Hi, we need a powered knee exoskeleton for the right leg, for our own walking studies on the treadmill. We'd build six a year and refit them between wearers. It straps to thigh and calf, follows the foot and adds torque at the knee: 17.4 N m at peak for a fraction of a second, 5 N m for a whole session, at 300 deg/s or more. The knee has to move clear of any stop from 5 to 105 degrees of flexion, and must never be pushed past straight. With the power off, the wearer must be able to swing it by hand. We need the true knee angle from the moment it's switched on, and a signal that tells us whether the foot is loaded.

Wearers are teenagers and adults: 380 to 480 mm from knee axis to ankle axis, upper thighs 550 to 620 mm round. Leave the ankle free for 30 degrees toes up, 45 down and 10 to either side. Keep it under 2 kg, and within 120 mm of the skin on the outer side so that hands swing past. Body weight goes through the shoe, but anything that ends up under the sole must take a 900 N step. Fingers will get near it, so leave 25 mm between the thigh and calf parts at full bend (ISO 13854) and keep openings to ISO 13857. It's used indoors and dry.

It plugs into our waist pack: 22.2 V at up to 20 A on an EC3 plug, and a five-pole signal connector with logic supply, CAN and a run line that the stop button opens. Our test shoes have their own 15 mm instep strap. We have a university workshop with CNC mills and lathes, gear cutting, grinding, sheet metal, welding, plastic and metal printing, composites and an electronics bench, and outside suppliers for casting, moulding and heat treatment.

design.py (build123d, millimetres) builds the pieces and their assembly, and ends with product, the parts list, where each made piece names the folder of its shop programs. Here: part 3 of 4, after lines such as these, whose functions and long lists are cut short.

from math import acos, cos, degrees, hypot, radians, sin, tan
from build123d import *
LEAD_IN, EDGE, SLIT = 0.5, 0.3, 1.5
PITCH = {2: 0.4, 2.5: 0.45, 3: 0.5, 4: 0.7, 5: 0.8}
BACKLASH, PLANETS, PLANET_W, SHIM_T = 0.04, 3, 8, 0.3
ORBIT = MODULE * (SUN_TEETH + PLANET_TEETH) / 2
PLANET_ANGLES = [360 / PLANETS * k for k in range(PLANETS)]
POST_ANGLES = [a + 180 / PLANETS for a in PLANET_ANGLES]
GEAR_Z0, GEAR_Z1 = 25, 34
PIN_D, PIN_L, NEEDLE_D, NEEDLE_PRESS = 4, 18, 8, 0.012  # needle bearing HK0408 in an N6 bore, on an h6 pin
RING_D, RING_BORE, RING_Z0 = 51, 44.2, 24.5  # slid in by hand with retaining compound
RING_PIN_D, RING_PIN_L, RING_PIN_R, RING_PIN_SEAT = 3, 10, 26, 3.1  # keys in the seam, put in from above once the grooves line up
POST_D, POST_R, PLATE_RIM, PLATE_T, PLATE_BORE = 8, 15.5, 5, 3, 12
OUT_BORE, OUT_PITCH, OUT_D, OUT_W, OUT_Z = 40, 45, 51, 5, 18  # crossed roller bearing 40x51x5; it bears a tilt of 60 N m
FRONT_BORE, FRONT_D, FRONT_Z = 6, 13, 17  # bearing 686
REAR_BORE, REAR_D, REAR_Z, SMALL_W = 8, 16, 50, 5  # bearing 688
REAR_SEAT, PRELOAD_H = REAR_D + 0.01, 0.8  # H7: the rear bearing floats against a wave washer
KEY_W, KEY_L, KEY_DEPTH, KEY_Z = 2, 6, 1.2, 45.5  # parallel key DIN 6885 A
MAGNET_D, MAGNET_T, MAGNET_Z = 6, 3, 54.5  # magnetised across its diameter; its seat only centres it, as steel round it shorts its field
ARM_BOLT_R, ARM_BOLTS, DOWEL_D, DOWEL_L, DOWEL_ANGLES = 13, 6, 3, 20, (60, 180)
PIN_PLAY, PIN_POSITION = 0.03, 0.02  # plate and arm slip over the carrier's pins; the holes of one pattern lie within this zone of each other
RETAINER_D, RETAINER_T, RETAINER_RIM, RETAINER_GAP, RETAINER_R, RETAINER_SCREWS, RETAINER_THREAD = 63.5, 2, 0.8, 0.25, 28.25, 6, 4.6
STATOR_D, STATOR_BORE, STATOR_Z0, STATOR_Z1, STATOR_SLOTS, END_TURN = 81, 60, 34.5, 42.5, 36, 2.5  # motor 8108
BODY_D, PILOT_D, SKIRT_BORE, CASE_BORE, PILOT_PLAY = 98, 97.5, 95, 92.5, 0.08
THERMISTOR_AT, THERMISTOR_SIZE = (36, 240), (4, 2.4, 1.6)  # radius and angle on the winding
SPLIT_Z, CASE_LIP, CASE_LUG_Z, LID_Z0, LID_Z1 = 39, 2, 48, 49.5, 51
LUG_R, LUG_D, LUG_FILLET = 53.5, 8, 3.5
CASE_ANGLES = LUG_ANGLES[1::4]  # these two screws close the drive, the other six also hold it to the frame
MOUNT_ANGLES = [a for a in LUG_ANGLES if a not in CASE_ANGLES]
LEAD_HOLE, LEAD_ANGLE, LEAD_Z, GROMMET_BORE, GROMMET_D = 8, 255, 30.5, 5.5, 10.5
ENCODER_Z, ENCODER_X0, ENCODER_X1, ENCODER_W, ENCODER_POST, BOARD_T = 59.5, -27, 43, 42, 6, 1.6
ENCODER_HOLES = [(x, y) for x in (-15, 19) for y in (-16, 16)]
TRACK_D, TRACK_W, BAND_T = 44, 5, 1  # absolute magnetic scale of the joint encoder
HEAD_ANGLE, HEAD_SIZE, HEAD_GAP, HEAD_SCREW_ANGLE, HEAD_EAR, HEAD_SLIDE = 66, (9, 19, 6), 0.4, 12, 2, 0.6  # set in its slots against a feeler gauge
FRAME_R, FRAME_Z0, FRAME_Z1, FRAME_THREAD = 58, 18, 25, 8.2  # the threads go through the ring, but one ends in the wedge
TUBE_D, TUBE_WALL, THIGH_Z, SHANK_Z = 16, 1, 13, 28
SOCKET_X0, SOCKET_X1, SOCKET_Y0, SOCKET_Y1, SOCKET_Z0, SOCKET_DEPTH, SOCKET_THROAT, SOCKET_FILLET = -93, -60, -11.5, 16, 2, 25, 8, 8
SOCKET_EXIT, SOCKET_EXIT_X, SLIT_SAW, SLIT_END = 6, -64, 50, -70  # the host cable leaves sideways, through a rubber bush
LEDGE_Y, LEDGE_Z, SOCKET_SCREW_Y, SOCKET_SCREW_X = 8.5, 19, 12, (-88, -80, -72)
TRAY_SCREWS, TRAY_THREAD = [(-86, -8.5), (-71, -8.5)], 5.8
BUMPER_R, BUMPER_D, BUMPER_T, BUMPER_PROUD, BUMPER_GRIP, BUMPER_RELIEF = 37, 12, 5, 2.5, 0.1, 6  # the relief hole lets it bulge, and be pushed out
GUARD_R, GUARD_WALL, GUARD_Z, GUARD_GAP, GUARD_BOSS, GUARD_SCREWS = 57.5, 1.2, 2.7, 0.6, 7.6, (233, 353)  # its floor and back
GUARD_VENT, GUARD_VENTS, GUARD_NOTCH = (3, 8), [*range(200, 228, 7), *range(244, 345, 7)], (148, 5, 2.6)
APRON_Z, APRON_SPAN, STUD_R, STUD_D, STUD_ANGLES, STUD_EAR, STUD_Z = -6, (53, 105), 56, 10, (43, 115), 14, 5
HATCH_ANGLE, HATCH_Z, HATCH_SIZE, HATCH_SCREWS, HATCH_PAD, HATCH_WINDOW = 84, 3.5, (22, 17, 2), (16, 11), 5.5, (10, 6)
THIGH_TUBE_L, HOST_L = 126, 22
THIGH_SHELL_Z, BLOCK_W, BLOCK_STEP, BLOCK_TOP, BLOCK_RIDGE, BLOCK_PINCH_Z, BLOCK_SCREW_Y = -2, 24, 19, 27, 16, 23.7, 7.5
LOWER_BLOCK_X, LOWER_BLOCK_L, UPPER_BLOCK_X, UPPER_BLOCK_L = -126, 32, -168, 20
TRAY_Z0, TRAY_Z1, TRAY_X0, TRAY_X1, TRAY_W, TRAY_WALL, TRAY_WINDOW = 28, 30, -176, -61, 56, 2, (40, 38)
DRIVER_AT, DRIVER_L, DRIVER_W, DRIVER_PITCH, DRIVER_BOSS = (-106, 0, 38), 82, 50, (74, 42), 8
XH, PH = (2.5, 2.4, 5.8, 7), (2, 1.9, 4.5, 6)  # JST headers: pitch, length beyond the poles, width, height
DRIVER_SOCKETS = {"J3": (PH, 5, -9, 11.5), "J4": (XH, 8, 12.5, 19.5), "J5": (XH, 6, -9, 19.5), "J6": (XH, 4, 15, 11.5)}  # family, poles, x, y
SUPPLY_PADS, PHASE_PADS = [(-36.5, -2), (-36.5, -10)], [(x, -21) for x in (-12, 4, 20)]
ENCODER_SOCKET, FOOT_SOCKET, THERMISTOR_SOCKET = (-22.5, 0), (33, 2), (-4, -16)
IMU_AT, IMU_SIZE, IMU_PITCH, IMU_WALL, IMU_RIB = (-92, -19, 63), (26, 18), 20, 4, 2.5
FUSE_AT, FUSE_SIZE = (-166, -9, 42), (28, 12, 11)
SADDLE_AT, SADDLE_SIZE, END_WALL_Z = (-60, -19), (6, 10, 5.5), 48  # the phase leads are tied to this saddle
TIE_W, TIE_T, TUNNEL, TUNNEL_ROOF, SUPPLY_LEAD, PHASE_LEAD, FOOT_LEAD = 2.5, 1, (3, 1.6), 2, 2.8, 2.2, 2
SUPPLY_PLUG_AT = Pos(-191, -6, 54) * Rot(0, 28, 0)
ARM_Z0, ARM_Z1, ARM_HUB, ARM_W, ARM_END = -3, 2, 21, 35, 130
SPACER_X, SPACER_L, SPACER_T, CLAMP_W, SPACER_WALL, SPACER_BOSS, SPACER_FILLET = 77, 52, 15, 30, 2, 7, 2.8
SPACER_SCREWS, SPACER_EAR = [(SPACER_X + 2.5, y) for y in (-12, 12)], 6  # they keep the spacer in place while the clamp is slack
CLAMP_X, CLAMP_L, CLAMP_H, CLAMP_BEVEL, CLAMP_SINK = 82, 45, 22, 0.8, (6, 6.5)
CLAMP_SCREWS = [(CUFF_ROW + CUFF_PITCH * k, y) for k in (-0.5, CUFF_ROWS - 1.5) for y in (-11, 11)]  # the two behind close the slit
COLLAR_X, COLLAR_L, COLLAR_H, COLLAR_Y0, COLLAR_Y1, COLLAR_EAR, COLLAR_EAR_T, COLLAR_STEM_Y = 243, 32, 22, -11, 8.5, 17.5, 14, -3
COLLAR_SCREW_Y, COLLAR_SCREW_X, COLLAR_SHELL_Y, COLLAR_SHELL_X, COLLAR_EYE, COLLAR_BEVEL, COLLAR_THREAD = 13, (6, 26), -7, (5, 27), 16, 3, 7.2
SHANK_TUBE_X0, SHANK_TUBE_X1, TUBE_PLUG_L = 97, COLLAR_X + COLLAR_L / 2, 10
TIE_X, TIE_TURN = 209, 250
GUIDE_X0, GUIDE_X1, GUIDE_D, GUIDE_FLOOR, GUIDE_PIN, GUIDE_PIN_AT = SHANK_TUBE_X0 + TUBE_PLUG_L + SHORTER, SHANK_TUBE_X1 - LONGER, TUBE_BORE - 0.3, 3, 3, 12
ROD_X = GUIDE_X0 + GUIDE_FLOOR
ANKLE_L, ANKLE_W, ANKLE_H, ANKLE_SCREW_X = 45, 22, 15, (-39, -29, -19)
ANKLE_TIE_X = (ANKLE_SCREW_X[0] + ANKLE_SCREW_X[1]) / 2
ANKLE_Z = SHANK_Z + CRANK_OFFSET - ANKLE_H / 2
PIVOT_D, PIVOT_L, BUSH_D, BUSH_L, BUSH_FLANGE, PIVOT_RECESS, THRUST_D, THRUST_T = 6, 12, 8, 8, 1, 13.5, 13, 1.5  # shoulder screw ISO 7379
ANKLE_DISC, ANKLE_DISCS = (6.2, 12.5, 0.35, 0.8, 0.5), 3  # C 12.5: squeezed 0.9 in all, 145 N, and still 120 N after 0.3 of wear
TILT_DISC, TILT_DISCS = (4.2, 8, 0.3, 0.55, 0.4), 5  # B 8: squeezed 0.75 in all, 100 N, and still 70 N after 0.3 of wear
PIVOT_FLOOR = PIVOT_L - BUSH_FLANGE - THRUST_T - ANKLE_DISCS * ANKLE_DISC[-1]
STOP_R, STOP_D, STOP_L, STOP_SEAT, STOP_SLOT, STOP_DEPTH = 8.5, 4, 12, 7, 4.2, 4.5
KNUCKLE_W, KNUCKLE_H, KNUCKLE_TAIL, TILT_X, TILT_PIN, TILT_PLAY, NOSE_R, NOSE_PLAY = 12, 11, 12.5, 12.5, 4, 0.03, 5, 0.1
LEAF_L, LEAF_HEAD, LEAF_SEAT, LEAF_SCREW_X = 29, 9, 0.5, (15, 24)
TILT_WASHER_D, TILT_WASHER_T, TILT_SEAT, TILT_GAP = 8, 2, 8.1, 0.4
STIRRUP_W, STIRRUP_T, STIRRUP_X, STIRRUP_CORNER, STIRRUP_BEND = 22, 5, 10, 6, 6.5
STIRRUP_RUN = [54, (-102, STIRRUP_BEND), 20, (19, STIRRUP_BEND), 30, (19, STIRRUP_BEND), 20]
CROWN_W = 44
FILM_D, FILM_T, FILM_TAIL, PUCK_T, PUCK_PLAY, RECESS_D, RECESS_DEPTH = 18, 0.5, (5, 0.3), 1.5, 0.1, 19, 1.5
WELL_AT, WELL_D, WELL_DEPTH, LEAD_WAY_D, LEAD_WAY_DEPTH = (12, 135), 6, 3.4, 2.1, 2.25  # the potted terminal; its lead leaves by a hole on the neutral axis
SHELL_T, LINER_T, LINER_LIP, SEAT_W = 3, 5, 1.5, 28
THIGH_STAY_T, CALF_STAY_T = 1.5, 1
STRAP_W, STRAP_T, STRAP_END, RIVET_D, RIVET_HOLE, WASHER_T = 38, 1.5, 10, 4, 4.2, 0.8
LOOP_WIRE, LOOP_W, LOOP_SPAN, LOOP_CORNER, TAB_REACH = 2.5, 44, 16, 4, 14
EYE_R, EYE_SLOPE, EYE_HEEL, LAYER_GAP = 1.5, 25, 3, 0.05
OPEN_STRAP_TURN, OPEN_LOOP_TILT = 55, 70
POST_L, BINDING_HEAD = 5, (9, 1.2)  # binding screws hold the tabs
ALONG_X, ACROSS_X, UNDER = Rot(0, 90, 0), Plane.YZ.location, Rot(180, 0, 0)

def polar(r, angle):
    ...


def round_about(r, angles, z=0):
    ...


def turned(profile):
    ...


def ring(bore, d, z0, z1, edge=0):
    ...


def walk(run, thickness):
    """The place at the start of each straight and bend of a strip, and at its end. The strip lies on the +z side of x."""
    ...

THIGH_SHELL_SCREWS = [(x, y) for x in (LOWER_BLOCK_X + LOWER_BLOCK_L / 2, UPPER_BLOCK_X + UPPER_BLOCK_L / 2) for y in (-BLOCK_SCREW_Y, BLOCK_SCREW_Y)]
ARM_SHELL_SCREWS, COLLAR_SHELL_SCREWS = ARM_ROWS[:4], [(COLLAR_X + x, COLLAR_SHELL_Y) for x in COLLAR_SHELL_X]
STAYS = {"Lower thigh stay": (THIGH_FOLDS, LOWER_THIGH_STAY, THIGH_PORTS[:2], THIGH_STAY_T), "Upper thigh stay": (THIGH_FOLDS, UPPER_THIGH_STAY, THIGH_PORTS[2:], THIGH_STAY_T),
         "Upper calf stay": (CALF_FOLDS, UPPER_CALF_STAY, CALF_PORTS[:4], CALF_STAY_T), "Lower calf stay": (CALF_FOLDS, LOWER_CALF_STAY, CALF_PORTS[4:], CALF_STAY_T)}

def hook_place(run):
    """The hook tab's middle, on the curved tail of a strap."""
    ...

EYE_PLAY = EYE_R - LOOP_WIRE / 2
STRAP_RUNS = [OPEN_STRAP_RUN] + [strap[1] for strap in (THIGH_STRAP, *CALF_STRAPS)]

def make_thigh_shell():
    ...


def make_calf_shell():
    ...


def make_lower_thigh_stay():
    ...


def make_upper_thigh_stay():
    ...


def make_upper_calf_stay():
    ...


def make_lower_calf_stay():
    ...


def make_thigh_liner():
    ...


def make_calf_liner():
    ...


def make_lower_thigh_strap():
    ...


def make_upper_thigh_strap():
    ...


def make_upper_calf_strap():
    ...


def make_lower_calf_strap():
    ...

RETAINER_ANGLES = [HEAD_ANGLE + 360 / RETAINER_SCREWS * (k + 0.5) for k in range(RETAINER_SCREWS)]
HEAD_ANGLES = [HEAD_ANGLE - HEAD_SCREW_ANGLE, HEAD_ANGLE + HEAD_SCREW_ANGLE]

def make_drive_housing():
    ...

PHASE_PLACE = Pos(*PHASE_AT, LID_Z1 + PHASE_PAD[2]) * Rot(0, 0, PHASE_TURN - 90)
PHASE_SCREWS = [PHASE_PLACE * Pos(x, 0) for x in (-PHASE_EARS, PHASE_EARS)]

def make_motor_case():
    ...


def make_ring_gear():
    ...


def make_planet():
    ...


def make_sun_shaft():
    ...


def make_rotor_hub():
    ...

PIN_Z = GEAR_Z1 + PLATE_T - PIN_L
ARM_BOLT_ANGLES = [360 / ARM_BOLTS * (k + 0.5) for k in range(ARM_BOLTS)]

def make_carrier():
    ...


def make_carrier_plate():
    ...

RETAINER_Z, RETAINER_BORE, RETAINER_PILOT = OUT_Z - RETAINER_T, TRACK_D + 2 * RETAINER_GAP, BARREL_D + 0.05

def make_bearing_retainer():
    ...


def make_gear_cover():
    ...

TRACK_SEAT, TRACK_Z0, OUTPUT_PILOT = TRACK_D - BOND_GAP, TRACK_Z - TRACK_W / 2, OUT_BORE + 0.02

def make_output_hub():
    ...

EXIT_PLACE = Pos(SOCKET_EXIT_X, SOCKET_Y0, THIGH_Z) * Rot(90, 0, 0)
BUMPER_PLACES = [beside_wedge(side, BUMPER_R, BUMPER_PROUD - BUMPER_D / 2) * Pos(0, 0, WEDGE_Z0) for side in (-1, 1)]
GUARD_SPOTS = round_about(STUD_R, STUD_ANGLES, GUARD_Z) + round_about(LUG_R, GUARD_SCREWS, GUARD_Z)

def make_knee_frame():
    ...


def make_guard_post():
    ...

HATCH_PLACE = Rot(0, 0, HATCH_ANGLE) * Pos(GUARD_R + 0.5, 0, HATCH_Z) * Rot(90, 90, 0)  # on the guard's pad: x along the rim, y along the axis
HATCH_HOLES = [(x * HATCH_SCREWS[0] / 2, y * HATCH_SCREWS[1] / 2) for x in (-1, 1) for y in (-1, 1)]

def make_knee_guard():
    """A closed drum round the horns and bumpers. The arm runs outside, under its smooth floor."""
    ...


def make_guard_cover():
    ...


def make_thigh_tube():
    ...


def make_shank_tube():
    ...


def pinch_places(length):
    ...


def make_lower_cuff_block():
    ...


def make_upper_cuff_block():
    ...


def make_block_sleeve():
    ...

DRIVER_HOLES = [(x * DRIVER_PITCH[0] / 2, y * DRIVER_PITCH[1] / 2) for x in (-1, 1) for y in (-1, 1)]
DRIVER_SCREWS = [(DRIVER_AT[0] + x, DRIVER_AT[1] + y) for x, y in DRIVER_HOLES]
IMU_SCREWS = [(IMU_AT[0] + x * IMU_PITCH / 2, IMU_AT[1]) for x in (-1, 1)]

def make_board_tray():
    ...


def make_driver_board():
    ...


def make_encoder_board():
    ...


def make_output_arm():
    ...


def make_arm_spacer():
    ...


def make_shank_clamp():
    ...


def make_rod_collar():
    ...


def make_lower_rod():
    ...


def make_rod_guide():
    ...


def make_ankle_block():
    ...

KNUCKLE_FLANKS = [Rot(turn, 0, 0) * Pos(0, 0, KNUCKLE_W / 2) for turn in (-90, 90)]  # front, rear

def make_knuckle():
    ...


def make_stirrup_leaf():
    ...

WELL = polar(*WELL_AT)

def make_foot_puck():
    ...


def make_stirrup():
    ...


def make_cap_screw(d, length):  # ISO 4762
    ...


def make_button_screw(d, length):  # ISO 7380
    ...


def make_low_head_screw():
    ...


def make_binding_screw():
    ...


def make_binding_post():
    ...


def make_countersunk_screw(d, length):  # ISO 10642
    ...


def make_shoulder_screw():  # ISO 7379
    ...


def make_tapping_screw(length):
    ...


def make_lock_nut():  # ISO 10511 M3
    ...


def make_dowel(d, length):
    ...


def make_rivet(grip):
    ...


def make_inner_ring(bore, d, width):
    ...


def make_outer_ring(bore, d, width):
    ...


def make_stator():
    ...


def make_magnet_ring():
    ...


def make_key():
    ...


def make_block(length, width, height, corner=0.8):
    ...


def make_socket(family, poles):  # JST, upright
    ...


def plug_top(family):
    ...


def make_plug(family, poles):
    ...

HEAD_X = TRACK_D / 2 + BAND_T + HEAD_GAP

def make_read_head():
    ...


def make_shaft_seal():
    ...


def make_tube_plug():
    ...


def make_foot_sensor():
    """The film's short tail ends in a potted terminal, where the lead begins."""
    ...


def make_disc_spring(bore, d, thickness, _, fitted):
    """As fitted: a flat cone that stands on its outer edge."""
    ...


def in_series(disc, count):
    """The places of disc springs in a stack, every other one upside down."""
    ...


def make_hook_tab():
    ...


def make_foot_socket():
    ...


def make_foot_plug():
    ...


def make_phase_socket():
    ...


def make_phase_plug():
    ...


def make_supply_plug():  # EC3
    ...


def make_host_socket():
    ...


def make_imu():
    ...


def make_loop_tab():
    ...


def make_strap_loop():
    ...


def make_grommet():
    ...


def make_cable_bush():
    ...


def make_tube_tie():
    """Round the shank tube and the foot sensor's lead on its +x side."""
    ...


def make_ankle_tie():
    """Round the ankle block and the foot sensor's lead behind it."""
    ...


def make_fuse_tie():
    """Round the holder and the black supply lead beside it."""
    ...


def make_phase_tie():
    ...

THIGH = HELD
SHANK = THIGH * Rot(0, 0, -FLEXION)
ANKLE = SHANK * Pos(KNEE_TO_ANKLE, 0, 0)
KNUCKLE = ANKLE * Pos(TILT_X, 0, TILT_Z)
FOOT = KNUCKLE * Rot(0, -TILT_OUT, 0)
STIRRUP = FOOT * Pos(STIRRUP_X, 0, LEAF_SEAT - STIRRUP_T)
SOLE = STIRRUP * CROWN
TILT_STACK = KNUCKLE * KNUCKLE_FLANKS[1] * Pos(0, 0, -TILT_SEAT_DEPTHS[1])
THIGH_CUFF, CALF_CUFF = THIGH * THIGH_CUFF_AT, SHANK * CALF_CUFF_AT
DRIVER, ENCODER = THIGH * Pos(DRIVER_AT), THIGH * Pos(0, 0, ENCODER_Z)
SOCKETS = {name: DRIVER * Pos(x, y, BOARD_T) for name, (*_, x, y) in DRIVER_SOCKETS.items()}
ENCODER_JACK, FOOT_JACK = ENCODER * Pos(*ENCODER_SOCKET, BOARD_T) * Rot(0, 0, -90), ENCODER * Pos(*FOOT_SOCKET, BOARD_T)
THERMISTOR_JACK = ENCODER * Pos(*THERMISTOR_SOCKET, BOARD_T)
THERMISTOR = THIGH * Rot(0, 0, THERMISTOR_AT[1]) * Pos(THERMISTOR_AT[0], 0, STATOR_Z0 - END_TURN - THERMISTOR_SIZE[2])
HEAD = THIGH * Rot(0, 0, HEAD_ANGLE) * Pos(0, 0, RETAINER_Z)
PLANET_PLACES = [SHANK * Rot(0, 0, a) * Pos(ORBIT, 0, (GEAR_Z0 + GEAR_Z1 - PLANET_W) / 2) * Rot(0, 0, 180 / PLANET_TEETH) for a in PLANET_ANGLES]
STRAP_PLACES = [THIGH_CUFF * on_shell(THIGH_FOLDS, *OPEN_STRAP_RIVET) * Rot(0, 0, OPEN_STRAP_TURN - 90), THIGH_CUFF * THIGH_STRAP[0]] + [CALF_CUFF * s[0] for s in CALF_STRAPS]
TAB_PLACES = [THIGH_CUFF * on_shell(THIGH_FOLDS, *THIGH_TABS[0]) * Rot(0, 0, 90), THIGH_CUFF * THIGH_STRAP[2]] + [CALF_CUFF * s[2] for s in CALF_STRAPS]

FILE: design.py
LOOP_PLACES = [place * Pos(TAB_REACH, 0, STRAP_T + EYE_R) * Rot(0, tilt, 0) * Pos(play, 0, 0) for place, (tilt, play) in zip(TAB_PLACES, [(OPEN_LOOP_TILT, 0)] + [(0, EYE_PLAY)] * 3)]
LEAD_PLACE = Rot(0, 0, LEAD_ANGLE) * Pos(0, 0, LEAD_Z)
STRAP_GRIP, TAB_GRIP = SHELL_T + STRAP_T + WASHER_T, 2 * STRAP_T + LAYER_GAP
TAB_SAGS = (0, 0, 0.2, 0)  # the third post's head sits in the hollow of a fold
THIGH_TUBE_X = SOCKET_X0 + SOCKET_DEPTH
TUBE_TIE = SHANK * Pos(TIE_X, 0, SHANK_Z) * ACROSS_X * Rot(0, 0, TIE_TURN)
ANKLE_TIE = ANKLE * Pos(ANKLE_TIE_X, 0, ANKLE_Z + ANKLE_H / 2) * ACROSS_X

if __name__ == "__main__":
    cap_3x16, lid_screw, shell_screw, tapping_screw = make_cap_screw(3, 16), make_cap_screw(2.5, 6), make_low_head_screw(), make_tapping_screw(6.5)
    planet, needles, planet_pin, shim = make_planet(), turned(ring(PIN_D + 0.03, NEEDLE_D, 0, PLANET_W, EDGE)), make_dowel(PIN_D, PIN_L), turned(ring(PIN_D + 0.1, 8, 0, SHIM_T))
    post, bumper, insert = make_guard_post(), turned([(0, 0), (BUMPER_D + BUMPER_GRIP, 0, EDGE), (BUMPER_D + BUMPER_GRIP, BUMPER_T, EDGE), (0, BUMPER_T)]), turned(ring(3, 4, -4, 0))
    tab, loop, washer, hook_tab = make_loop_tab(), make_strap_loop(), turned(ring(4.3, 9, 0, WASHER_T)), make_hook_tab()
    socket_8, plug_8, tilt_washer = make_socket(XH, 8), make_plug(XH, 8), turned(ring(TILT_PIN + 0.2, TILT_WASHER_D, -TILT_WASHER_T, 0, 0.2))
    ankle_disc, tilt_disc = make_disc_spring(*ANKLE_DISC), make_disc_spring(*TILT_DISC)

    assembly = Compound(children=[
        THIGH * make_knee_frame(),  # Knee frame-1
        THIGH * EXIT_PLACE * make_cable_bush(),  # Cable bush-1
        THIGH * make_drive_housing(),  # Drive housing-1
        THIGH * make_motor_case(),  # Motor case-1
        *[THIGH * Pos(p) * make_cap_screw(3, 30) for p in round_about(LUG_R, MOUNT_ANGLES, CASE_LUG_Z)],  # Mount screw
        *[THIGH * Pos(p) * cap_3x16 for p in round_about(LUG_R, CASE_ANGLES, CASE_LUG_Z)],  # Case screw
        THIGH * make_stator(),  # Stator-1
        THERMISTOR * make_block(*THERMISTOR_SIZE),  # Thermistor-1
        THIGH * LEAD_PLACE * Pos(SKIRT_BORE / 2, 0, 0) * ALONG_X * make_grommet(),  # Grommet-1
        THIGH * make_ring_gear(),  # Ring gear-1

        *[THIGH * Pos(p) * make_dowel(RING_PIN_D, RING_PIN_L) for p in round_about(RING_PIN_R, POST_ANGLES, RING_Z0)],  # Ring pin
        THIGH * make_bearing_retainer(),  # Bearing retainer-1
        *[THIGH * Pos(p) * UNDER * lid_screw for p in round_about(RETAINER_R, RETAINER_ANGLES, RETAINER_Z)],  # Retainer screw
        THIGH * turned(ring(OUT_PITCH + 0.05, OUT_D, OUT_Z, OUT_Z + OUT_W, 0.15)),  # Output bearing outer-1
        SHANK * turned(ring(OUT_BORE, OUT_PITCH - 0.05, OUT_Z, OUT_Z + OUT_W, 0.15)),  # Output bearing inner-1
        THIGH * make_gear_cover(),  # Gear cover-1
        THIGH * Pos(0, 0, STATOR_Z1) * make_shaft_seal(),  # Shaft seal-1
        SHANK * make_sun_shaft(),  # Sun shaft-1
        SHANK * Pos(REAR_BORE / 2 - KEY_DEPTH, 0, KEY_Z) * make_key(),  # Key-1
        SHANK * make_rotor_hub(),  # Rotor hub-1
        SHANK * make_magnet_ring(),  # Magnet ring-1
        SHANK * Pos(0, 0, MAGNET_Z) * turned([(0, 0), (MAGNET_D, 0, 0.2), (MAGNET_D, MAGNET_T, 0.2), (0, MAGNET_T)]),  # Encoder magnet-1
        SHANK * Pos(0, 0, FRONT_Z) * make_outer_ring(FRONT_BORE, FRONT_D, SMALL_W),  # Front bearing outer-1
        SHANK * Pos(0, 0, FRONT_Z) * make_inner_ring(FRONT_BORE, FRONT_D, SMALL_W),  # Front bearing inner-1
        THIGH * Pos(0, 0, REAR_Z) * make_outer_ring(REAR_BORE, REAR_D, SMALL_W),  # Rear bearing outer-1
        SHANK * Pos(0, 0, REAR_Z) * make_inner_ring(REAR_BORE, REAR_D, SMALL_W),  # Rear bearing inner-1
        THIGH * Pos(0, 0, REAR_Z + SMALL_W) * turned(ring(12.6, REAR_D - 0.2, 0, PRELOAD_H)),  # Preload washer-1
        SHANK * make_carrier(),  # Carrier-1
        SHANK * Pos(0, 0, GEAR_Z1) * make_carrier_plate(),  # Carrier plate-1
        *[SHANK * Pos(p) * make_button_screw(3, 8) for p in round_about(POST_R, POST_ANGLES, GEAR_Z1 + PLATE_T)],  # Carrier screw
        *[SHANK * Pos(p) * planet_pin for p in round_about(ORBIT, PLANET_ANGLES, PIN_Z)],  # Planet pin
        *[SHANK * Pos(p) * shim for z in (GEAR_Z0, GEAR_Z1 - SHIM_T) for p in round_about(ORBIT, PLANET_ANGLES, z)],  # Planet shim
        *[place * planet for place in PLANET_PLACES],  # Planet
        *[place * needles for place in PLANET_PLACES],  # Needle bearing
        SHANK * make_output_hub(),  # Output hub-1
        SHANK * turned(ring(TRACK_D, TRACK_D + 2 * BAND_T, TRACK_Z0, TRACK_Z0 + TRACK_W)),  # Magnetic scale-1
        HEAD * make_read_head(),  # Read head-1
        *[THIGH * Pos(p) * UNDER * make_cap_screw(2.5, 8) for p in round_about(RETAINER_R, HEAD_ANGLES, RETAINER_Z - HEAD_EAR)],  # Head screw
        *[THIGH * place * bumper for place in BUMPER_PLACES],  # Stop bumper
        *[THIGH * Pos(p) * post for p in round_about(STUD_R, STUD_ANGLES)],  # Guard post
        THIGH * make_knee_guard(),  # Knee guard-1
        *[THIGH * Pos(p) * UNDER * make_countersunk_screw(3, 20) for p in GUARD_SPOTS],  # Guard screw
        THIGH * HATCH_PLACE * make_guard_cover(),  # Guard cover-1
        *[THIGH * HATCH_PLACE * Pos(*p, HATCH_SIZE[2]) * tapping_screw for p in HATCH_HOLES],  # Cover screw
        THIGH * Pos(THIGH_TUBE_X, 0, THIGH_Z) * Rot(0, -90, 0) * make_thigh_tube(),  # Thigh tube-1
        THIGH * Pos(THIGH_TUBE_X - THIGH_TUBE_L, 0, THIGH_Z) * Rot(0, -90, 0) * make_host_socket(),  # Host socket-1
        *[THIGH * Pos(x, SOCKET_SCREW_Y, LEDGE_Z) * cap_3x16 for x in SOCKET_SCREW_X],  # Socket screw
        THIGH * Pos(LOWER_BLOCK_X, 0, 0) * make_lower_cuff_block(),  # Lower cuff block-1
        THIGH * Pos(UPPER_BLOCK_X, 0, 0) * make_upper_cuff_block(),  # Upper cuff block-1
        THIGH * Pos(UPPER_BLOCK_X + UPPER_BLOCK_L, 0, THIGH_Z) * ALONG_X * make_block_sleeve(),  # Block sleeve-1
        *[THIGH * Pos(x0 + x, -BLOCK_RIDGE / 2, BLOCK_PINCH_Z) * Rot(90, 0, 0) * cap_3x16 for x0, length in ((LOWER_BLOCK_X, LOWER_BLOCK_L), (UPPER_BLOCK_X, UPPER_BLOCK_L)) for x in pinch_places(length)],  # Block screw
        THIGH_CUFF * make_thigh_shell(),  # Thigh shell-1
        THIGH_CUFF * make_lower_thigh_stay(),  # Lower thigh stay-1
        THIGH_CUFF * make_upper_thigh_stay(),  # Upper thigh stay-1
        THIGH_CUFF * make_thigh_liner(),  # Thigh liner-1
        *[THIGH * Pos(x, y, THIGH_SHELL_Z - SHELL_T - THIGH_STAY_T) * UNDER * shell_screw for x, y in THIGH_SHELL_SCREWS],  # Shell screw
        STRAP_PLACES[0] * make_lower_thigh_strap(),  # Lower thigh strap-1
        STRAP_PLACES[1] * make_upper_thigh_strap(),  # Upper thigh strap-1
        THIGH * make_board_tray(),  # Board tray-1
        *[THIGH * Pos(x, y, DRIVER_AT[2]) * insert for x, y in DRIVER_SCREWS],  # Insert
        *[THIGH * Pos(x, y, TRAY_Z1) * make_button_screw(3, 10) for x, y in TRAY_SCREWS],  # Tray screw
        DRIVER * make_driver_board(),  # Driver board-1
        *[DRIVER * Pos(x, y, BOARD_T) * make_cap_screw(3, 6) for x, y in DRIVER_HOLES],  # Driver screw
        SOCKETS["J3"] * make_socket(*DRIVER_SOCKETS["J3"][:2]),  # Bus socket-1
        SOCKETS["J3"] * make_plug(*DRIVER_SOCKETS["J3"][:2]),  # Bus plug-1
        SOCKETS["J5"] * make_socket(*DRIVER_SOCKETS["J5"][:2]),  # Head socket-1
        SOCKETS["J5"] * make_plug(*DRIVER_SOCKETS["J5"][:2]),  # Head plug-1
        SOCKETS["J6"] * make_socket(*DRIVER_SOCKETS["J6"][:2]),  # Small socket-1
        SOCKETS["J6"] * make_plug(*DRIVER_SOCKETS["J6"][:2]),  # Small plug-1
        *[place * socket_8 for place in (SOCKETS["J4"], ENCODER_JACK)],  # Wide socket
        *[place * plug_8 for place in (SOCKETS["J4"], ENCODER_JACK)],  # Wide plug
        THIGH * Pos(IMU_AT) * make_imu(),  # Inertial sensor-1
        *[THIGH * Pos(x, y, IMU_AT[2] + BOARD_T) * tapping_screw for x, y in IMU_SCREWS],  # Module screw
        THIGH * Pos(FUSE_AT) * make_block(*FUSE_SIZE, 3),  # Fuse holder-1
        THIGH * Pos(FUSE_AT) * ACROSS_X * make_fuse_tie(),  # Fuse tie-1
        THIGH * Pos(*SADDLE_AT, END_WALL_Z) * ACROSS_X * make_phase_tie(),  # Phase tie-1
        THIGH * SUPPLY_PLUG_AT * make_supply_plug(),  # Supply plug-1
        ENCODER * make_encoder_board(),  # Encoder board-1
        *[place * lid_screw for place in [ENCODER * Pos(x, y, BOARD_T) for x, y in ENCODER_HOLES] + [THIGH * p * Pos(0, 0, 2) for p in PHASE_SCREWS]],  # Lid screw
        FOOT_JACK * make_foot_socket(),  # Foot socket-1
        FOOT_JACK * make_foot_plug(),  # Foot plug-1
        THERMISTOR_JACK * make_socket(PH, 2),  # Thermistor socket-1
        THERMISTOR_JACK * make_plug(PH, 2),  # Thermistor plug-1
        THIGH * PHASE_PLACE * make_phase_socket(),  # Phase socket-1
        THIGH * PHASE_PLACE * make_phase_plug(),  # Phase plug-1
        SHANK * Pos(0, 0, ARM_Z0) * make_output_arm(),  # Output arm-1
        *[SHANK * Pos(p) * UNDER * make_countersunk_screw(4, 20) for p in round_about(ARM_BOLT_R, ARM_BOLT_ANGLES, ARM_Z0)],  # Arm screw
        *[SHANK * Pos(p) * make_dowel(DOWEL_D, DOWEL_L) for p in round_about(ARM_BOLT_R, DOWEL_ANGLES, ARM_Z0)],  # Arm dowel
        SHANK * Pos(SPACER_X, 0, ARM_Z1) * make_arm_spacer(),  # Arm spacer-1
        *[SHANK * Pos(x, y, ARM_Z1 + SPACER_T) * make_cap_screw(2.5, 18) for x, y in SPACER_SCREWS],  # Spacer screw
        SHANK * Pos(CLAMP_X, 0, SHANK_Z) * make_shank_clamp(),  # Shank clamp-1
        *[SHANK * Pos(x, y, SHANK_Z + CLAMP_H / 2 - CLAMP_SINK[1]) * make_cap_screw(3, 35) for x, y in CLAMP_SCREWS],  # Clamp screw
        SHANK * Pos(SHANK_TUBE_X0, 0, SHANK_Z) * ALONG_X * make_shank_tube(),  # Shank tube-1
        SHANK * Pos(SHANK_TUBE_X0, 0, SHANK_Z) * ALONG_X * make_tube_plug(),  # Tube plug-1
        TUBE_TIE * make_tube_tie(),  # Tube tie-1
        SHANK * Pos(COLLAR_X, 0, SHANK_Z) * make_rod_collar(),  # Rod collar-1
        *[SHANK * Pos(COLLAR_X + x, COLLAR_SCREW_Y, SHANK_Z + COLLAR_EAR_T / 2) * make_cap_screw(4, 20) for x in COLLAR_SCREW_X],  # Collar screw
        CALF_CUFF * make_calf_shell(),  # Calf shell-1
        CALF_CUFF * make_upper_calf_stay(),  # Upper calf stay-1
        CALF_CUFF * make_lower_calf_stay(),  # Lower calf stay-1
        CALF_CUFF * make_calf_liner(),  # Calf liner-1
        *[SHANK * Pos(x, y, ARM_Z0 - SHELL_T - CALF_STAY_T) * UNDER * shell_screw for x, y in ARM_SHELL_SCREWS + COLLAR_SHELL_SCREWS],  # Shell screw
        STRAP_PLACES[2] * make_upper_calf_strap(),  # Upper calf strap-1
        STRAP_PLACES[3] * make_lower_calf_strap(),  # Lower calf strap-1
        *[place * hook_place(run) * hook_tab for place, run in zip(STRAP_PLACES, STRAP_RUNS)],  # Hook tab
        *[place * Pos(0, 0, STRAP_T) * washer for place in STRAP_PLACES],  # Strap washer
        *[place * Pos(0, 0, STRAP_GRIP - SHELL_T) * make_rivet(STRAP_GRIP) for place in STRAP_PLACES],  # Strap rivet
        *[place * tab for place in TAB_PLACES],  # Loop tab
        *[place * loop for place in LOOP_PLACES],  # Strap loop
        *[place * Pos(0, 0, -SHELL_T - sag) * UNDER * make_binding_post() for place, sag in zip(TAB_PLACES, TAB_SAGS)],  # Tab post
        *[place * Pos(0, 0, TAB_GRIP) * make_binding_screw() for place in TAB_PLACES],  # Tab screw
        SHANK * Pos(ROD_X, 0, SHANK_Z) * make_lower_rod(),  # Lower rod-1
        SHANK * Pos(GUIDE_X0, 0, SHANK_Z) * ALONG_X * make_rod_guide(),  # Rod guide-1
        SHANK * Pos(ROD_X + GUIDE_PIN_AT, 0, SHANK_Z - 6) * turned(ring(1.8, GUIDE_PIN + 0.1, 0, 12, EDGE / 2)),  # Guide pin-1
        ANKLE * Pos(0, 0, ANKLE_Z) * make_ankle_block(),  # Ankle block-1
        ANKLE_TIE * make_ankle_tie(),  # Ankle tie-1
        *[ANKLE * Pos(x, 0, ANKLE_Z + ANKLE_H) * make_button_screw(3, 25) for x in ANKLE_SCREW_X],  # Rod screw
        *[ANKLE * Pos(x, 0, ANKLE_Z) * UNDER * make_lock_nut() for x in ANKLE_SCREW_X],  # Rod nut
        ANKLE * Pos(0, 0, ANKLE_Z) * turned([(PIVOT_D + 0.03, -BUSH_FLANGE), (12, -BUSH_FLANGE), (12, 0), (BUSH_D + 0.05, 0), (BUSH_D + 0.05, BUSH_L - BUSH_FLANGE, EDGE), (PIVOT_D + 0.03, BUSH_L - BUSH_FLANGE)]),  # Ankle bush-1
        ANKLE * Pos(0, 0, ANKLE_Z + PIVOT_FLOOR) * turned(ring(PIVOT_D + 0.2, THRUST_D, 0, THRUST_T)),  # Thrust washer-1
        *[ANKLE * Pos(0, 0, ANKLE_Z + PIVOT_FLOOR + THRUST_T) * place * ankle_disc for place in in_series(ANKLE_DISC, ANKLE_DISCS)],  # Ankle spring
        ANKLE * Pos(0, 0, ANKLE_Z - BUSH_FLANGE + PIVOT_L) * make_shoulder_screw(),  # Ankle screw-1
        KNUCKLE * make_knuckle(),  # Knuckle-1
        ANKLE * Pos(-STOP_R, 0, ANKLE_Z - BUSH_FLANGE - STOP_SEAT) * make_dowel(STOP_D, STOP_L),  # Ankle stop pin-1
        *[KNUCKLE * flank * Pos(0, 0, TILT_GAP) * tilt_washer for flank in KNUCKLE_FLANKS],  # Tilt washer
        *[TILT_STACK * place * tilt_disc for place in in_series(TILT_DISC, TILT_DISCS)],  # Tilt spring
        TILT_STACK * Pos(0, 0, TILT_DISCS * TILT_DISC[-1]) * shim,  # Tilt shim-1
        FOOT * make_stirrup_leaf(),  # Stirrup leaf-1
        FOOT * Pos(0, STIRRUP_W / 2, 0) * Rot(90, 0, 0) * make_dowel(TILT_PIN, STIRRUP_W),  # Tilt pin-1
        STIRRUP * make_stirrup(),  # Stirrup-1
        *[FOOT * Pos(x, 0, LEAF_SEAT - STIRRUP_T) * UNDER * make_countersunk_screw(3, 10) for x in LEAF_SCREW_X],  # Stirrup screw
        SOLE * Pos(0, 0, -RECESS_DEPTH) * make_foot_sensor(),  # Foot sensor-1
        SOLE * Pos(0, 0, FILM_T - RECESS_DEPTH) * make_foot_puck(),  # Foot puck-1
    ])

    def at(frame, x=0, y=0, z=0):
        return [round(v, 3) for v in (frame * Pos(x, y, z)).position]

    def way(frame, x, y, z):
        return [round(v, 6) for v in ((frame * Pos(x, y, z)).position - frame.position).normalized()]

    def copies(name, last, first=1):
        return [f"{name}-{k}" for k in range(first, last + 1)]

    def made(name, material, finish, **more):
        return {name: {"folder": name.lower().replace(" ", "_"), "material": material, "finish": finish, **more}}

    def unit(name, what, finish, material, grams, **more):
        return {name: {"bought": what, "finish": finish, "material": material, "grams": grams, **more}}

    def standard(size, *names, finish="stainless steel"):
        return {name: {"bought": size, "finish": finish} for name in names}

    def male(d, start, end):
        return [{"male": True, "d": d, "pitch": PITCH[d], "from": [0, 0, start], "to": [0, 0, end]}]

    def pin_holes(r, angles, z):
        return [{"at": [round(v, 3) for v in p], "size": "H7", "position": PIN_POSITION} for p in round_about(r, angles, z)]

    def pinned(face, holes):
        """A plate that seats on that face and is located by its first two pin holes."""
        return {"datums": [face, holes[0]["at"], holes[1]["at"]], "features": holes}

    def put(names, frame=None, side=(0, 0, 1), travel=40):
        step = {"put": [names] if isinstance(names, str) else names}
        return {**step, "from": way(frame, *side), "travel": travel} if frame else step

    def put_by(name, frame, *moves):
        """Each move is (direction, length), from the piece's place outward."""
        return {"put": [name], "path": [[round(v * length, 3) for v in way(frame, *side)] for side, length in moves]}

    def cable(d, finish, *runs):
        """Each run is (body, frame, points); a point may carry its direction as three more numbers."""
        return {"d": d, "finish": finish, "through": [[body, at(frame, *p[:3]), *([way(frame, *p[3:])] if len(p) > 3 else [])] for body, frame, points in runs for p in points]}

    AL, AL7, GEAR_STEEL = "aluminium 6061-T6", "aluminium 7075-T6", "case-hardening steel 16MnCr5"
    BLACK, DARK, BRIGHT, BLACK_STEEL = "#1b1b1d anodised aluminium", "#4a4a4e anodised aluminium", "aluminium", "blackened steel"
    WHITE, RED, BLUE, BLACK_PLASTIC, WEBBING = "white plastic", "#c8202c plastic", "#2a78c8 plastic", "#222224 plastic", "#141416 fabric"
    IN, UP, DOWN, FRONT, BEHIND = (0, 0, -1), (-1, 0, 0), (1, 0, 0), (0, 1, 0), (0, -1, 0)
    CHAFE = "orthotic chafe tab with wire loop, for 38 mm webbing"
    ON_DRIVER, ON_ENCODER = ["Bus socket-1", "Wide socket-1", "Head socket-1", "Small socket-1"], ["Wide socket-2", "Thermistor socket-1", "Foot socket-1"]
    PLANET_NUMBERS = range(1, PLANETS + 1)
    BOARD_TOP = DRIVER_AT[2] + BOARD_T
    JACK_TOP = ENCODER_Z + BOARD_T + plug_top(XH)
    CROSSED_ROLLER = "crossed roller bearing 40x51x5, greased"
    STIRRUP_PLACES = [STIRRUP * place * Pos(0, -FOOT_LEAD / 2, STIRRUP_T / 2) for place in walk(STIRRUP_RUN, STIRRUP_T)]

    def on_driver(x, y, z=BOARD_TOP):
        return DRIVER_AT[0] + x, DRIVER_AT[1] + y, z

    def plug_of(name, shift=0):
        family, _, x, y = DRIVER_SOCKETS[name]
        return on_driver(x + shift, y, BOARD_TOP + plug_top(family))

    def strap_steps(n, strap):
        tab_place, strap_place = TAB_PLACES[n - 1], STRAP_PLACES[n - 1]
        return [put([f"Loop tab-{n}", f"Strap loop-{n}"], tab_place, travel=25), put(f"Tab post-{n}", tab_place, IN, 15), put(f"Tab screw-{n}", tab_place, travel=10),
                put(strap, strap_place) if n == 1 else {"put": [strap], "in_place": "threaded"}, {"put": [f"Hook tab-{n}"], "in_place": "threaded"},
                put(f"Strap washer-{n}", strap_place, travel=10), put(f"Strap rivet-{n}", strap_place, travel=15)]

    # Supply: a six-cell pack, 22.2 V, lies with the computer, the main switch and the stop relay in the waist pack, which is left out.
    # The stop button opens that relay, and so cuts the motor rail; the logic rail is fed ahead of the relay, through its own fuse.
    # Its second contact opens the run line. Without that line, or with the rail above 27 V, a comparator on the driver turns all six transistors off,
    # whatever the controller does. The knee then swings freely and feeds nothing back: at full speed the motor makes 15 V. The pack has its cell protection.
    #   motor rail 22.2 V, 20 A peak: supply plug (60 A), 20 A blade fuse, 2 mm2 leads, driver J1 and J2; three half bridges (60 V, 100 A) feed the stator
    #       (34 A peak, 11 A lasting) through J7 to J9, three 1.5 mm2 leads and the phase plug (60 A). There is no brake.
    #   logic rail 22.2 V, 0.1 A, the CAN pair and the run line: host socket, cable inside the thigh tube, driver J3. Its contacts go into the plug after threading.
    #   12 V, 15 mA, for the gate drivers, from the logic rail.
    #   3.3 V, 0.2 A, from the driver's converter: rotor encoder (SPI), winding thermistor and foot sensor by J4, read head of the knee (SPI) by J5,
    #       inertial sensor (I2C) by J6. The foot sensor's lead runs from the encoder board's red plug down the shank.
    # No plug of the driver fits another's socket. The controller lowers the current from 70 deg C in the winding, and stops at 90.
    # The knee's scale is absolute, so the angle is known at power-on; within 15 degrees of a stop the controller keeps to 300 deg/s.
    # The foot sensor's two resistors let the controller tell a broken or shorted lead.
    cables = [
        cable(SUPPLY_LEAD, "red rubber", ("thigh", THIGH * SUPPLY_PLUG_AT, [(x, -4.2, 0, *DOWN) for x in (-8, 0)]), ("thigh", THIGH, [(FUSE_AT[0] - FUSE_SIZE[0] / 2, FUSE_AT[1], FUSE_AT[2] + 7.5, *DOWN)])),
        cable(SUPPLY_LEAD, "red rubber", ("thigh", THIGH, [(FUSE_AT[0] + FUSE_SIZE[0] / 2, FUSE_AT[1], FUSE_AT[2] + 7.5, *DOWN), (*on_driver(*SUPPLY_PADS[1]), *IN)])),
        cable(SUPPLY_LEAD, "black rubber", ("thigh", THIGH * SUPPLY_PLUG_AT, [(x, 4.2, 0, *DOWN) for x in (-8, 0)]),
              ("thigh", THIGH, [*[(FUSE_AT[0] + x, FUSE_AT[1] + (FUSE_SIZE[1] + SUPPLY_LEAD) / 2, FUSE_AT[2] + 7, *DOWN) for x in (-2, 13)], (*on_driver(*SUPPLY_PADS[0]), *IN)])),
        cable(3.5, "black rubber", ("thigh", THIGH, [(THIGH_TUBE_X - THIGH_TUBE_L + 12, 0, THIGH_Z, *DOWN), (SOCKET_EXIT_X - 11, 3, THIGH_Z, *DOWN), (SOCKET_EXIT_X, -8, THIGH_Z, *BEHIND), (SOCKET_EXIT_X, -19, THIGH_Z, *BEHIND),
                                                    (-77, -32, THIGH_Z, *UP), (-116, -33, 16, -1, 0, 0.4), (-131, -33, 46, 0, 0, 1), (-124, -6, 68, 0.3, 1, 0), (*plug_of("J3"), *IN)])),
        cable(2.5, "black rubber", ("thigh", HEAD, [(HEAD_X + HEAD_SIZE[0], 0, -HEAD_SIZE[2] / 2, *DOWN), (41, 9, -1.5, *FRONT)]),
              ("thigh", THIGH, [(-22, 34, 16.5, -1, -0.3, 0), (*polar(GUARD_R, GUARD_NOTCH[0]), FRAME_Z0 - GUARD_NOTCH[2] / 2, -1, 0.3, 0), (-66, 33, 19, -1, 0, 0.5), (-77, 32, 34, -0.3, 0, 1),
                                (-84, 32, 54, -0.5, -0.2, 1), (-104, 24, 65, -1, -0.4, 0), (*plug_of("J5"), *IN)])),
        cable(2, "#9a9aa0 rubber", ("thigh", THIGH, [(*plug_of("J6"), 0, 0, 1), (IMU_AT[0], 4, IMU_AT[2] + 2, 0, -0.7, 0.7), (IMU_AT[0], IMU_AT[1] + 8.5, IMU_AT[2] + 4, *BEHIND)])),
        *[cable(1.2, colour, ("thigh", THIGH, [(*plug_of("J4", 2.5 * k - 8.75), 0, 0, 1), (-96 + 2 * k, 15 - 2.5 * k, 74 + 1.5 * k, 1, -0.3, 0.6), (-52, 6 - 2.2 * k, 78 + k, *DOWN),
                                              (ENCODER_SOCKET[0] - 8, 8.75 - 2.5 * k, JACK_TOP + 9, 1, 0, 0), (ENCODER_SOCKET[0], 8.75 - 2.5 * k, JACK_TOP, *IN)]))
          for k, colour in enumerate(("red rubber", "black rubber", "yellow rubber", "green rubber", "white rubber", "#9a9aa0 rubber", "#7a6a30 rubber", "#7a4a30 rubber"))],
        *[cable(PHASE_LEAD, colour, ("thigh", THIGH * LEAD_PLACE, [(35, 2.3 * k, 0.4, 1, 0, -0.3), *[(r, *polar(1.4, 120 * k - 90), *DOWN) for r in (45, 52)], (64, 2.5 * k, 14, 0, 0, 1), (58, 3 * k + 4, 36, -0.6, 0.4, 1)]),
                ("thigh", THIGH * PHASE_PLACE, [(4.5 * k - 3, -5, 21, 0.4, 1, 0), (4.5 * k, 4, 8, *IN)])) for k, colour in ((-1, "black rubber"), (0, "yellow rubber"), (1, "red rubber"))],
        *[cable(0.7, "black rubber", ("thigh", THERMISTOR, [(k, THERMISTOR_SIZE[1] / 2, THERMISTOR_SIZE[2] / 2, *FRONT)]),
                ("thigh", THIGH * LEAD_PLACE, [*[(r, *polar(2.3, 150 + 60 * k), *DOWN) for r in (45, 51)], (58, -7 - k, 14, 0, 0, 1), (44, -6 - k, 46, -1, 0, 0.3)]),
                ("thigh", THERMISTOR_JACK, [(-k * PH[0] / 2, 0, plug_top(PH), *IN)])) for k in (-1, 1)],

        *[cable(PHASE_LEAD, "#2a2a30 rubber", ("thigh", THIGH * PHASE_PLACE, [(4.5 * k, -21, 4, *BEHIND)]),
                ("thigh", THIGH, [(2 + 2 * k, -74 - 4 * k, 62, -1, 0, 0.3), (-34 - 2 * k, -44 - 3 * k, 62, -0.5, 1, -0.3), (SADDLE_AT[0], SADDLE_AT[1] - PHASE_LEAD * k, END_WALL_Z + PHASE_LEAD / 2, *UP),
                                  (on_driver(*pad)[0] + 10, SADDLE_AT[1] - PHASE_LEAD * k, 51.5 + 2.3 * k, *UP), (*on_driver(*pad), *IN)])) for k, pad in zip((1, 0, -1), PHASE_PADS)],
        cable(FOOT_LEAD, "#3a3a3c rubber", ("thigh", FOOT_JACK, [(12, 0, 3, *DOWN)]), ("thigh", THIGH, [(76, 14, 64, 1, 0.2, 0), (94, -8, 66, *BEHIND)]),
              ("shank", SHANK, [(74, -6, 60, -0.5, -1, -0.3), (84, -20, 38, 1, -0.2, -0.4), (130, -18, 32, *DOWN)]), ("tube", SHANK, [(185, -6, 18.5, *DOWN)]), ("tube", TUBE_TIE, [((TUBE_D + FOOT_LEAD) / 2, 0, 0, 0, 0, 1)]),
              ("tube", SHANK, [(224, -4, 17, *DOWN), (232, 1, 10, 0, 1, -1), (224, 6, 3, *UP), (180, 6, 3, *UP), (171, -3, 3, *BEHIND), (180, -12, 3, *DOWN), (236, -15, 14, 1, 0, 0.3), (278, -14, 26, *DOWN)]),
              ("rod", SHANK, [(305, -8, 30, 1, 0, 0.2), (350, -11, 38, 1, -0.15, 0.1)]), ("rod", ANKLE_TIE, [(-(ANKLE_W + FOOT_LEAD) / 2, 0, 0, 0, 0, 1)]), ("rod", SHANK, [(409, -44, 33, 1, -0.1, -0.3)]),
              ("foot", FOOT, [(26, -26, -2, 1, 1.4, 0)]), ("foot", STIRRUP_PLACES[0], [(36, -STIRRUP_W / 2, 0, *DOWN)]),
              *[("foot", place, [(0, -width / 2, 0, *DOWN)]) for place, width in zip(STIRRUP_PLACES[1:], (STIRRUP_W, STIRRUP_W + 1, CROWN_W + 5))],
              ("foot", SOLE, [(WELL[0] - 7, CROWN_W / 2 + 6, -LEAD_WAY_DEPTH, *DOWN), *[(WELL[0], y, -LEAD_WAY_DEPTH, *BEHIND) for y in (CROWN_W / 2, WELL[1] + WELL_D / 2 - 0.2)]])),
    ]

    product = {
        "name": "Powered knee exoskeleton, right leg",
        "yearly": 6,
        "pieces": {
            **made("Knee frame", AL, BLACK), **made("Drive housing", AL, BLACK), **made("Motor case", AL, BRIGHT),
            **made("Ring gear", "alloy steel 42CrMo4", "steel"), **made("Planet", GEAR_STEEL, "steel"), **made("Sun shaft", GEAR_STEEL, "steel"),
            **made("Rotor hub", AL7, BLACK), **made("Carrier", AL7, BRIGHT), **made("Carrier plate", AL7, BRIGHT), **made("Bearing retainer", AL7, BRIGHT),
            **made("Gear cover", AL, BRIGHT), **made("Output hub", AL7, BRIGHT), **made("Guard post", AL, BRIGHT),
            **made("Knee guard", "PA12", BLACK_PLASTIC), **made("Guard cover", "PA12", BLACK_PLASTIC), **made("Board tray", "PA12", BLACK_PLASTIC),
            **made("Thigh tube", AL, BRIGHT), **made("Lower cuff block", AL, "#8a8a8e anodised aluminium"), **made("Upper cuff block", AL, DARK), **made("Block sleeve", "acetal (POM)", BLACK_PLASTIC),
            **made("Thigh shell", "ABS", BLACK_PLASTIC), **made("Calf shell", "ABS", BLACK_PLASTIC), **made("Thigh liner", "foam", "#e6e3dc plastic"), **made("Calf liner", "foam", "#e6e3dc plastic"),
            **{name: piece for name in STAYS for piece in made(name, AL7, BRIGHT).values()},
            **made("Upper thigh strap", "fabric", WEBBING), **made("Lower thigh strap", "fabric", WEBBING),
            **made("Upper calf strap", "fabric", WEBBING), **made("Lower calf strap", "fabric", WEBBING), **made("Driver board", "FR4", "#1f7a3a plastic"), **made("Encoder board", "FR4", "#1a2030 plastic"),
            **made("Output arm", AL7, BLACK), **made("Arm spacer", AL, BRIGHT), **made("Shank clamp", AL, DARK), **made("Shank tube", AL, BRIGHT), **made("Rod collar", AL, BLACK),
            **made("Lower rod", AL, BRIGHT), **made("Rod guide", "acetal (POM)", WHITE), **made("Ankle block", AL, BLACK), **made("Knuckle", AL7, BLACK),
            **made("Stirrup leaf", AL7, BRIGHT), **made("Stirrup", "aluminium 6061-T4", BRIGHT),  # the stirrup is aged to T6 after bending
            **made("Foot puck", "foam", "#c8c8c0 rubber"),  # microcellular polyurethane
            **unit("Stator", "frameless brushless motor 8108, 36 slots, 42 poles, 100 rpm/V, 24 V 11 A, 34 A peak", "copper", "steel", 120),
            **unit("Magnet ring", "frameless brushless motor 8108, 36 slots, 42 poles, 100 rpm/V, 24 V 11 A, 34 A peak", BLACK_STEEL, "steel", 62),
            **unit("Output bearing outer", CROSSED_ROLLER, "steel", "steel", 16), **unit("Output bearing inner", CROSSED_ROLLER, "steel", "steel", 11),
            **unit("Shaft seal", "shaft seal G 15x21x3, NBR", "black rubber", "rubber NBR", 1), **unit("Thermistor", "NTC thermistor 10 kohm with leads", BLACK_PLASTIC, "plastic", 0.1),
            **standard("BEARING 686", "Front bearing outer", "Front bearing inner", finish="steel"), **standard("BEARING 688", "Rear bearing outer", "Rear bearing inner", finish="steel"),
            **unit("Needle bearing", "needle roller bearing HK0408 4x8x8", "steel", "steel", 1.6), **unit("Planet pin", "hardened and ground bearing pin 4 h6 x 18", "steel", "steel", 1.8),
            **unit("Planet shim", "shim washer DIN 988 4x8x0.3", "steel", "steel", 0.1), **unit("Key", "parallel key DIN 6885 A 2x2x6", "steel", "steel", 0.2),
            **standard("MAGNET 6x3", "Encoder magnet", finish="nickel"),
            **unit("Magnetic scale", "absolute magnetic encoder ring 46x44x5, two tracks", "black rubber", "rubber", 2.5),
            **unit("Read head", "absolute magnetic encoder read head 3.3 V, SPI", BLACK_PLASTIC, "plastic", 1.5),
            **unit("Stop bumper", "polyurethane bumper disc 12x5, 95 Shore A", "black rubber", "rubber", 0.7),
            **unit("Host socket", "circular socket, 5 poles, 30 V 2 A, for a 14 mm bore", BLUE, "plastic", 6), **unit("Supply plug", "EC3 battery plug 60 A", BLUE, "plastic", 4),
            **unit("Fuse holder", "in-line blade fuse holder with 20 A 32 V fuse", "#7c8494 plastic", "plastic", 6),
            **unit("Small socket", "JST B4B-XH-A header 3 A", WHITE, "plastic", 0.5), **unit("Small plug", "JST XHP-4 plug 3 A", WHITE, "plastic", 0.4),
            **unit("Head socket", "JST B6B-XH-A header 3 A", WHITE, "plastic", 0.7), **unit("Head plug", "JST XHP-6 plug 3 A", WHITE, "plastic", 0.6),
            **unit("Bus socket", "JST B5B-PH-K header 2 A", WHITE, "plastic", 0.3), **unit("Bus plug", "JST PHR-5 plug 2 A", WHITE, "plastic", 0.3),
            **unit("Thermistor socket", "JST B2B-PH-K header 2 A", WHITE, "plastic", 0.15), **unit("Thermistor plug", "JST PHR-2 plug 2 A", WHITE, "plastic", 0.1),
            **unit("Wide socket", "JST B8B-XH-A header 3 A", WHITE, "plastic", 1), **unit("Wide plug", "JST XHP-8 plug 3 A", WHITE, "plastic", 0.8),
            **unit("Foot socket", "right-angle header, 2 poles, 3 A", "#7a1c1c plastic", "plastic", 1), **unit("Foot plug", "crimp plug, 2 poles, 3 A", "#7a1c1c plastic", "plastic", 0.7),
            **unit("Phase socket", "motor socket with ears, 3 poles, 60 A", RED, "plastic", 4), **unit("Phase plug", "motor plug, 3 poles, 60 A", RED, "plastic", 3),
            **unit("Inertial sensor", "6-axis inertial sensor module 3.3 V, I2C", RED, "plastic", 2.5),
            **unit("Foot sensor", "force-sensing resistor 100 N, 18 mm round, short tail, with 1 kohm in series and 220 kohm across", "#c8c8c0 plastic", "plastic", 0.3),
            **unit("Loop tab", CHAFE, BLACK_PLASTIC, "PP", 2.4), **unit("Strap loop", CHAFE, BLACK_STEEL, "steel", 4.5),
            **unit("Hook tab", "sew-on hook tab 38x32 for loop strap", WEBBING, "fabric", 0.4), **unit("Tube plug", "ribbed end plug for tube 16x1", BLACK_PLASTIC, "HDPE", 1),
            **unit("Preload washer", "wave washer 12.6x15.8x0.2 for ball bearings, free height 1.5, 15 N at 0.8", "steel", "spring steel", 0.1, flexible=True),
            **unit("Ankle stop pin", "hardened and ground dowel pin ISO 8734 4x12", "steel", "steel", 1.2),
            **unit("Ankle spring", "disc spring DIN 2093 C 12.5, 6.2x12.5x0.35, free height 0.8, 145 N at 0.5, zinc-plated", "zinc steel", "spring steel", 0.25, flexible=True),
            **unit("Tilt spring", "disc spring DIN 2093 B 8, 4.2x8x0.3, free height 0.55, 100 N at 0.4, zinc-plated", "zinc steel", "spring steel", 0.09, flexible=True),
            **unit("Thrust washer", "polymer thrust washer 6.2x13x1.5", WHITE, "acetal (POM)", 0.2), **unit("Tilt washer", "polymer thrust washer 4.2x8x2", WHITE, "acetal (POM)", 0.1),
            **unit("Tilt shim", "stainless shim washer DIN 988 4x8x0.3", "stainless steel", "stainless steel 304", 0.1),
            **unit("Guide pin", "spring pin ISO 8752 3x12", BLACK_STEEL, "spring steel", 0.4),
            **unit("Cable bush", "push-in rubber cable bush for a 6 mm hole", "black rubber", "rubber", 0.15),
            **unit("Grommet", "rubber grommet for an 8 mm hole, 1.5 mm wall", "black rubber", "rubber", 0.2), **unit("Tube tie", "cable tie 4.8 mm, drawn tight", WHITE, "PA6", 0.6, flexible=True),
            **{name: piece for place in ("Ankle", "Fuse", "Phase") for name, piece in unit(f"{place} tie", "cable tie 2.5 mm, drawn tight", BLACK_PLASTIC, "PA6", 0.2, flexible=True).items()},
            **unit("Shell screw", "low-head socket screw M4x10, head 8x1.5, with nylon locking patch", "stainless steel", "stainless steel 304", 1.3, threads=male(4, 0, -10)),
            **unit("Tab post", "binding post 4x5, tapped M3", BLACK_STEEL, "steel", 0.7, threads=[{**male(3, -POST_L, -0.3)[0], "male": False}]),
            **unit("Tab screw", "binding screw M3x5 with nylon locking patch", BLACK_STEEL, "steel", 0.7, threads=male(3, 0, -POST_L)),
            **unit("Ankle bush", "flanged polymer plain bearing 6x8x8", BLACK_PLASTIC, "acetal (POM)", 0.4),
            **unit("Ankle screw", "shoulder screw ISO 7379 6x12, M5", BLACK_STEEL, "steel", 6.5, threads=male(5, -PIVOT_L, -PIVOT_L - 9.5)),
            **standard("ISO7089 M4", "Strap washer", finish=BLACK_STEEL),
            **standard(f"RIVET 4x{STRAP_GRIP:g}", "Strap rivet", finish=BLACK),
            **standard("ISO2338 3x10", "Ring pin"), **standard("ISO2338 3x20", "Arm dowel"), **standard("ISO2338 4x22", "Tilt pin"),
            **standard("INSERT M3x4", "Insert", finish="brass"), **standard("ISO10511 M3", "Rod nut"),
            **standard("ISO4762 M3x30", "Mount screw"), **standard("ISO4762 M3x16", "Case screw", "Socket screw", "Block screw"), **standard("ISO4762 M3x6", "Driver screw"),
            **standard("ISO4762 M2.5x6", "Lid screw", "Retainer screw"), **standard("ISO4762 M2.5x8", "Head screw"), **standard("ISO4762 M2.5x18", "Spacer screw"),
            **standard("ISO4762 M4x20", "Collar screw"), **standard("ISO7380 M3x8", "Carrier screw"), **standard("ISO7380 M3x10", "Tray screw"),
            **standard("ISO7380 M3x25", "Rod screw"), **standard("ISO4762 M3x35", "Clamp screw", finish=BLACK_STEEL),
            **standard("ISO10642 M4x20", "Arm screw"), **standard("ISO10642 M3x20", "Guard screw"), **standard("ISO10642 M3x10", "Stirrup screw"),
            **standard("TAPPING 2.2x6.5", "Module screw", "Cover screw"),
        },
        "bodies": {
            "thigh": ["Knee frame-1"],
            **{f"loop {k}": [f"Strap loop-{k}"] for k in range(1, 5)},
            "rotor": ["Sun shaft-1", "Key-1", "Rotor hub-1", "Magnet ring-1", "Encoder magnet-1", "Front bearing inner-1", "Rear bearing inner-1"],
            **{f"planet {k}": [f"Planet-{k}", f"Needle bearing-{k}"] for k in PLANET_NUMBERS},
            "shank": ["Carrier-1", "Carrier plate-1", *copies("Carrier screw", 3), *copies("Planet pin", 3), *copies("Planet shim", 6), "Front bearing outer-1", "Output bearing inner-1",
                      "Output hub-1", "Magnetic scale-1", "Output arm-1", *copies("Arm screw", 6), *copies("Arm dowel", 2), "Arm spacer-1", *copies("Spacer screw", 2), "Shank clamp-1", *copies("Clamp screw", 4),
                      "Calf shell-1", "Upper calf stay-1", "Lower calf stay-1", "Calf liner-1", *copies("Shell screw", 8, 5), "Upper calf strap-1", "Lower calf strap-1",
                      *[c for name in ("Strap washer", "Strap rivet", "Hook tab", "Loop tab", "Tab post", "Tab screw") for c in copies(name, 4, 3)]],
            "tube": ["Shank tube-1", "Tube plug-1", "Tube tie-1", "Rod collar-1", *copies("Collar screw", 2), *copies("Shell screw", 10, 9)],
            "rod": ["Lower rod-1", "Ankle tie-1", "Rod guide-1", "Guide pin-1", "Ankle block-1", *copies("Rod screw", 3), *copies("Rod nut", 3), "Ankle bush-1"],
            "knuckle": ["Knuckle-1", "Ankle screw-1", "Thrust washer-1", *copies("Ankle spring", ANKLE_DISCS), "Ankle stop pin-1", *copies("Tilt washer", 2), *copies("Tilt spring", TILT_DISCS), "Tilt shim-1"],
            "foot": ["Stirrup leaf-1", "Tilt pin-1", "Stirrup-1", *copies("Stirrup screw", 2), "Foot sensor-1", "Foot puck-1"],
        },
